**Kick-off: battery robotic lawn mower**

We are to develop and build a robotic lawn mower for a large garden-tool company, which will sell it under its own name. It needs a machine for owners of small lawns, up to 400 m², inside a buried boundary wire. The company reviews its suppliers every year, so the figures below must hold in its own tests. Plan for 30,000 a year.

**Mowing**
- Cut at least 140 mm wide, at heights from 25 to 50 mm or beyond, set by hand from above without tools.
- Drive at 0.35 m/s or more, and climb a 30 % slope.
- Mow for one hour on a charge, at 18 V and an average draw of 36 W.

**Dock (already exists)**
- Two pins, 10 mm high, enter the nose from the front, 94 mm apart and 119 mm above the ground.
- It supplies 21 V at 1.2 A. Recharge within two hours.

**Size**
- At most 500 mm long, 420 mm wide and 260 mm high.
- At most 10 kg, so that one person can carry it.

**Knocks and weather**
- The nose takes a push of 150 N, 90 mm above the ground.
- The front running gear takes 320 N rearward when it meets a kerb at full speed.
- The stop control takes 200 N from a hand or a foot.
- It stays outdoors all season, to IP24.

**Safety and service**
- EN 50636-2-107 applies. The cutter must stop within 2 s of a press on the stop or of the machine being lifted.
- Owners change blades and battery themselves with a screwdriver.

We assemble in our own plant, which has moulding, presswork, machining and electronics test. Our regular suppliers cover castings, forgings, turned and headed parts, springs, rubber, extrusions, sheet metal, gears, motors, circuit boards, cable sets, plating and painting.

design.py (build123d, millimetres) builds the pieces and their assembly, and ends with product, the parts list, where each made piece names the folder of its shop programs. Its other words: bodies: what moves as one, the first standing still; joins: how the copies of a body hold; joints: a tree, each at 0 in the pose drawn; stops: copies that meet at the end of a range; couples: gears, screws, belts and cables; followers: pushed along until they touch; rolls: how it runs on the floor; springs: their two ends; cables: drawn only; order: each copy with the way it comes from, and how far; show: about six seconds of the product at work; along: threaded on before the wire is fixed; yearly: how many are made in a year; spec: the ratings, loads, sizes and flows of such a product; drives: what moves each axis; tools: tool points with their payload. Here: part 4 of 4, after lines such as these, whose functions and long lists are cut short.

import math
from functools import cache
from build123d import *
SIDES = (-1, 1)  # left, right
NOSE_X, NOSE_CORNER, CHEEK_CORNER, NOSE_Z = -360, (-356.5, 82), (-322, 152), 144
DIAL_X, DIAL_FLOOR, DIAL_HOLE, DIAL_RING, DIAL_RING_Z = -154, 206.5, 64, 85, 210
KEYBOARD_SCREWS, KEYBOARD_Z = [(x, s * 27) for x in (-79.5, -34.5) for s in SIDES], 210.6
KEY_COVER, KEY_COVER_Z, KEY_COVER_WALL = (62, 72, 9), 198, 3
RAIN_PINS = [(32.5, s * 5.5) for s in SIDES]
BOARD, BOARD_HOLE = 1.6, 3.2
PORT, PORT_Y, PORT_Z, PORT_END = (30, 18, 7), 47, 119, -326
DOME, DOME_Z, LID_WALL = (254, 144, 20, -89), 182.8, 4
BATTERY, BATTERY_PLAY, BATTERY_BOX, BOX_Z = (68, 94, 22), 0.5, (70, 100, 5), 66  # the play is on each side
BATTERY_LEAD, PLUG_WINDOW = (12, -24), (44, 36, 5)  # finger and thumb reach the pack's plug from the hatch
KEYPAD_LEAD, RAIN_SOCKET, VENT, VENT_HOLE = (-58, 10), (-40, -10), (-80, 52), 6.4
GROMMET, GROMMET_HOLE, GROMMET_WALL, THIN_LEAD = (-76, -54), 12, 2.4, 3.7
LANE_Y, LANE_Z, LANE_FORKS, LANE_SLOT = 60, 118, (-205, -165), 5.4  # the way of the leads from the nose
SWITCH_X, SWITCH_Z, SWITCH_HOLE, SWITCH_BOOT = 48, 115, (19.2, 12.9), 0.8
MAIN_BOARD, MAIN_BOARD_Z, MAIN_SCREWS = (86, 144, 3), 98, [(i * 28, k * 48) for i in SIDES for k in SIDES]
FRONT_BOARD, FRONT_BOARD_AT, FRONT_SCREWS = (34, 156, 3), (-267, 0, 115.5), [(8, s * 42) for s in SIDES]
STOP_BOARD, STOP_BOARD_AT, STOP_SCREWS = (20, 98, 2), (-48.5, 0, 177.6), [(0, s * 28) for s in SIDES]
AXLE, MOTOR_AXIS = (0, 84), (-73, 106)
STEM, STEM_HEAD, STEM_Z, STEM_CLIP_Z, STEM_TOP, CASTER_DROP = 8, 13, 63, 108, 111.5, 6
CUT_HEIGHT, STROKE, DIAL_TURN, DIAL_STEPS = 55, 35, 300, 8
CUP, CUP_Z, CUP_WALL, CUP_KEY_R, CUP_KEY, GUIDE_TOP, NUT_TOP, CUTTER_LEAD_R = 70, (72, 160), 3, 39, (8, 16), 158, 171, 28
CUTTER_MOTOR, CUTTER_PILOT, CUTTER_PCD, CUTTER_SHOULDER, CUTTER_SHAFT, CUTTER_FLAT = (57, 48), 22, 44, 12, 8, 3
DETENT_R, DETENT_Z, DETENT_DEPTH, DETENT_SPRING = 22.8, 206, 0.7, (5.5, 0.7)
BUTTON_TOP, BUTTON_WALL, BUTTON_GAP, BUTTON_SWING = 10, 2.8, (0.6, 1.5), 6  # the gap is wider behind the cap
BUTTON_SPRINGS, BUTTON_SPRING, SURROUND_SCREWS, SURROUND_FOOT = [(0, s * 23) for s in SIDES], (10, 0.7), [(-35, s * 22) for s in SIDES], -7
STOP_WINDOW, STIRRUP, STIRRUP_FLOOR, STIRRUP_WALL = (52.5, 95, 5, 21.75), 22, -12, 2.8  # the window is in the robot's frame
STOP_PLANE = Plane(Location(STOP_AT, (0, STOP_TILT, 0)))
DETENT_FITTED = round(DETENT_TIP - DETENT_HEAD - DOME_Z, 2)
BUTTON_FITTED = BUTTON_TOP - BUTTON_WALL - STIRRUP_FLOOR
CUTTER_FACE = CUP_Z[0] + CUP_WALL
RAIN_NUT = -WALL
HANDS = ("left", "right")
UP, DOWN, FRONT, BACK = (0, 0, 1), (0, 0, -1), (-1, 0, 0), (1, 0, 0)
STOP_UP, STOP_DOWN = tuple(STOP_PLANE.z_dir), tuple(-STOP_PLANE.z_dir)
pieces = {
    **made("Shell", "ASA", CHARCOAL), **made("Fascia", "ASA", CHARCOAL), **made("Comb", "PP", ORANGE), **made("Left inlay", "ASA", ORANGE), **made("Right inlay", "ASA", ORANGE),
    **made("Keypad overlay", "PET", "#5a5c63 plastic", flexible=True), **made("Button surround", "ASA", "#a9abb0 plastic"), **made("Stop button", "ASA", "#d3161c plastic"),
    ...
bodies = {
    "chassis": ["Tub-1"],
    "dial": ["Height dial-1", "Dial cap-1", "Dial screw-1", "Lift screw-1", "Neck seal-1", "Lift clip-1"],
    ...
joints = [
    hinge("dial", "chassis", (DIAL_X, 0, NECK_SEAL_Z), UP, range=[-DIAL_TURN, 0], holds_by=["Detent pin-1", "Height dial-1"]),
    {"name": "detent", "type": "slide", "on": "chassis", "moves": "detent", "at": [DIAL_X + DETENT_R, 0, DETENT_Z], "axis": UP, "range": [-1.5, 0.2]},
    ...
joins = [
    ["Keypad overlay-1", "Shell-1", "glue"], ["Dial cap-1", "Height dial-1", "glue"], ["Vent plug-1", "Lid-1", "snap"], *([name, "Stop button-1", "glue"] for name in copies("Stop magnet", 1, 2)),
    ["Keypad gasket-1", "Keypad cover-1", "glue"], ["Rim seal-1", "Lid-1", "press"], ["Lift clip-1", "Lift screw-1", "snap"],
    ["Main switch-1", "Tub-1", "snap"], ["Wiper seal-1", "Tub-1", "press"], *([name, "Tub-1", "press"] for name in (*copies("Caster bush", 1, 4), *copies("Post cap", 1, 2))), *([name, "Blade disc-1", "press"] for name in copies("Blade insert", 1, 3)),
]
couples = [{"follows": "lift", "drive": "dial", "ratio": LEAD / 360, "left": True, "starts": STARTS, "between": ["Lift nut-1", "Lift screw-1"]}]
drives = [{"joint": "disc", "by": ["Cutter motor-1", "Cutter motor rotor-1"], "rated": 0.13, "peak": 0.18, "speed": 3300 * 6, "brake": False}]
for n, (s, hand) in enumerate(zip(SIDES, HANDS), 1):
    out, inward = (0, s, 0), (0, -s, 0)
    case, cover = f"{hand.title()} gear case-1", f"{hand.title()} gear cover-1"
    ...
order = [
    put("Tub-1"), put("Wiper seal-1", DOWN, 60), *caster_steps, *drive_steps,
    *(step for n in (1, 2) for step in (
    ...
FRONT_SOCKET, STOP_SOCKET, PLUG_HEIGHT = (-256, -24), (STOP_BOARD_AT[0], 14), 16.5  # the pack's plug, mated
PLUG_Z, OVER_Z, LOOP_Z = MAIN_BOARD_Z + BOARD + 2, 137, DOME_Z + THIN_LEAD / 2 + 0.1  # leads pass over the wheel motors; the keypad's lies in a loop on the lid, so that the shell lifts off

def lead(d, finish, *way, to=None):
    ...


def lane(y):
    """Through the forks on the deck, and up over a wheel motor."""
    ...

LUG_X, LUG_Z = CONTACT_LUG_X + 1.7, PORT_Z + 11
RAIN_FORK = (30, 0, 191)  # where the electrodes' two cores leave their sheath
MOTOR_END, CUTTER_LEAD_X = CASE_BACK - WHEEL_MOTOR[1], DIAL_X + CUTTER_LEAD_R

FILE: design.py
cables = [
    *(lead(5, "black rubber", ((MOTOR_AXIS[0], s * MOTOR_END, MOTOR_AXIS[1] + 10), (0, -s, 0)), ((-66, s * 16, 132), (0.4, 0, 1)), ((-48, s * 25, 141), (1, s * 0.4, -0.4)), to=f"{hand} motor") for s, hand in zip(SIDES, HANDS)),
    lead(5, "black rubber", ("lift", (CUTTER_LEAD_X - 4, 0, CUTTER_FACE + CUTTER_MOTOR[1]), UP), ("lift", (CUTTER_LEAD_X - 1, 0, CUP_Z[1] + 1), (0.2, 0, 1)), ((-95, 0, 173), BACK), ((-50, 0, 158), (1, 0, -1.2)), to="cutter"),
    lead(5, "grey rubber", ((*FRONT_SOCKET, FRONT_BOARD_AT[2] + BOARD + 2), UP), ((-247, -42, OVER_Z), (0.6, -1, 0)), *lane(-LANE_Y), to="front"),
    lead(2.5, "red rubber", ((LUG_X, PORT_Y, LUG_Z), UP), ((-278, PORT_Y + 5, OVER_Z + 3), BACK), *lane(LANE_Y + 1.3), to="dock"),
    lead(2.5, "black rubber", ((LUG_X, -PORT_Y, LUG_Z), UP), ((-286, -28, OVER_Z + 4), (0.2, 1, 0)), ((-262, 44, OVER_Z + 2), (1, 0.8, -0.2)), *lane(LANE_Y - 1.3), to="dock"),
    lead(THIN_LEAD, "grey rubber", ((*KEYPAD_LEAD, KEYBOARD_Z - 2), DOWN), ((*KEYPAD_LEAD, KEY_COVER_Z - 1.5), DOWN), ((-70, 12, LOOP_Z + 0.2), (-1, 0.2, 0)), ((-92, 26, LOOP_Z + 0.4), FRONT), ((-114, 4, LOOP_Z + 0.4), (0, -1, 0)),
         ((-112, -32, LOOP_Z + 6), (0.2, -1, 0.4)), ((GROMMET[0] - 14, GROMMET[1], DOME_Z + 17), BACK), ((*GROMMET, DOME_Z + 3), DOWN), ((*GROMMET, DOME_Z - 8), DOWN), ((-25, -25, 160), (1, 1, -0.1)), ((8, 48, 145), (0.2, 1, -0.5)), to="keypad"),
    lead(4, "grey rubber", ((*STOP_SOCKET, STOP_BOARD_AT[2] - 2), DOWN), ((*STOP_SOCKET, STOP_BOARD_AT[2] - 8), DOWN), ((-28, 12, 152), (1, -0.3, 0)), ((6, -12, 150), (1, -0.2, 0)), ((26, 12, 144), (0, 1, -0.2)), ((29, 50, 132), (0.1, 1, -0.5)), to="stop"),
    *(lead(2.5, "red rubber", ((SWITCH_X - 17.5, s * 3, SWITCH_Z), FRONT), ((18 - s * 2, -10 + s * 2, SWITCH_Z + 8), (0, -1, 0.7)), ((27, -31, SWITCH_Z + 12 + s), (1, -0.6, 0)), to="switch") for s in SIDES),
    lead(4, "red rubber", ((0, -12, BOX_Z), (0, 0.5, 1)), ((-3, 4, BOX_Z + 11), (-0.4, 1, 0)), ((-21, 16, BOX_Z + 11), FRONT), ((-35, -2, BOX_Z + 11), (0, -1, 0)), ((-18, -23, BOX_Z + 9), (1, -0.2, -0.25)),
         ((BATTERY_LEAD[0] - 12, BATTERY_LEAD[1], MAIN_BOARD_Z - PLUG_HEIGHT - 12), BACK), *(((*BATTERY_LEAD, z), UP) for z in (MAIN_BOARD_Z - PLUG_HEIGHT, MAIN_BOARD_Z - 1))),
    lead(THIN_LEAD, "black rubber", ((*RAIN_SOCKET, KEYBOARD_Z - 2), DOWN), ((*RAIN_SOCKET, KEY_COVER_Z - 1.5), DOWN), ((RAIN_SOCKET[0] + 12, RAIN_SOCKET[1], LOOP_Z + 0.2), BACK), (RAIN_FORK, BACK)),
    *(lead(1.5, colour, (STOP_PLANE.from_local_coords((x, y + s * 11, RAIN_NUT - 1.7)), (0, s, 0)), ((53, s * 23, 199), DOWN), ((47, s * 14, 191), (-0.7, -s, 0)), (RAIN_FORK, FRONT))
      for s, (x, y), colour in zip(SIDES, RAIN_PINS, ("yellow rubber", "white rubber"))),
]

product = {
    "name": "Robotic lawn mower",
    "yearly": 30000,
    "pieces": pieces,
    "bodies": bodies,
    "joins": joins,
    "joints": joints,
    "stops": [
        *({"joint": "dial", "at": at, "between": ["Lift screw-1", "Lid-1"]} for at in (0, -DIAL_TURN)),
        *({"joint": f"{hand} caster.slide", "at": at, "between": [f"{name}-{n}", f"Caster bush-{2 * n - k}"]} for n, hand in enumerate(HANDS, 1) for at, name, k in ((0, "Caster fork", 1), (-CASTER_DROP, "Stem clip", 0))),
        {"joint": "stop button", "at": 0, "between": ["Stop button-1", "Lid-1"]}, {"joint": "stop button", "at": BUTTON_SWING, "between": ["Stop button-1", "Shell-1"]},
    ],
    "couples": couples,
    "followers": [{"joint": "detent", "between": ["Detent pin-1", "Height dial-1"], "toward": 1}],
    "springs": [
        {"copy": "Detent spring-1", "from": ["chassis", [DIAL_X + DETENT_R, 0, DOME_Z]], "to": ["detent", [DIAL_X + DETENT_R, 0, DOME_Z + DETENT_FITTED]]},
        *({"copy": f"Button spring-{k}", "from": ["chassis", STOP_PLANE.from_local_coords((*p, STIRRUP_FLOOR))], "to": ["stop button", STOP_PLANE.from_local_coords((*p, STIRRUP_FLOOR + BUTTON_FITTED))]} for k, p in enumerate(BUTTON_SPRINGS, 1)),
    ],
    "cables": cables,
    "drives": drives,
    "tools": [{"on": "Blade disc-1", "at": [DIAL_X, 0, CUT_HEIGHT], "payload_kg": 0}],
    "rolls": {"along": FRONT, "wheels": [[f"{hand} {joint}", f"{name}-{n}"] for n, hand in enumerate(HANDS, 1) for joint, name in (("wheel", "Drive wheel"), ("caster wheel", "Caster wheel"))]},
    "order": order,
    "show": [
        {"move": {"dial": -DIAL_TURN}, "seconds": 1.5},
        {"move": {"disc": -720}, "seconds": 0.7},
        {"move": {"roll": 600, "disc": -4320}, "seconds": 2.2, "steady": True},
        {"move": {"roll": 450, "disc": -5760, "left caster.turn": 180, "right caster.turn": 180}, "seconds": 1},
        {"move": {"stop button": BUTTON_SWING, "disc": -5940}, "seconds": 0.4},
        {"move": {"stop button": 0, "dial": 0}, "seconds": 1},
    ],
    "spec": {
        "size": [440, 384, None], "grams": 8200, "volts": 18, "watts": 36, "ip": 24, "run_hours": 1,
        "work": [{"drive": "dial", "by": "hand", "out": "lift", "travel": STROKE, "newtons": 25}],
        "loads": [
            {"joint": "dial", "newton_metres": 4}, {"on": "Stop button-1", "newtons": 200, "way": STOP_DOWN}, {"on": "Fascia-1", "newtons": 150, "way": BACK, "at": [NOSE_X + 4, 0, 90]},
            *({"joint": f"{hand} wheel", "newton_metres": 2.5} for hand in HANDS), {"on": "Caster wheel-1", "newtons": 320, "way": BACK},  # a caster meets a kerb at full speed
        ],
    },
}
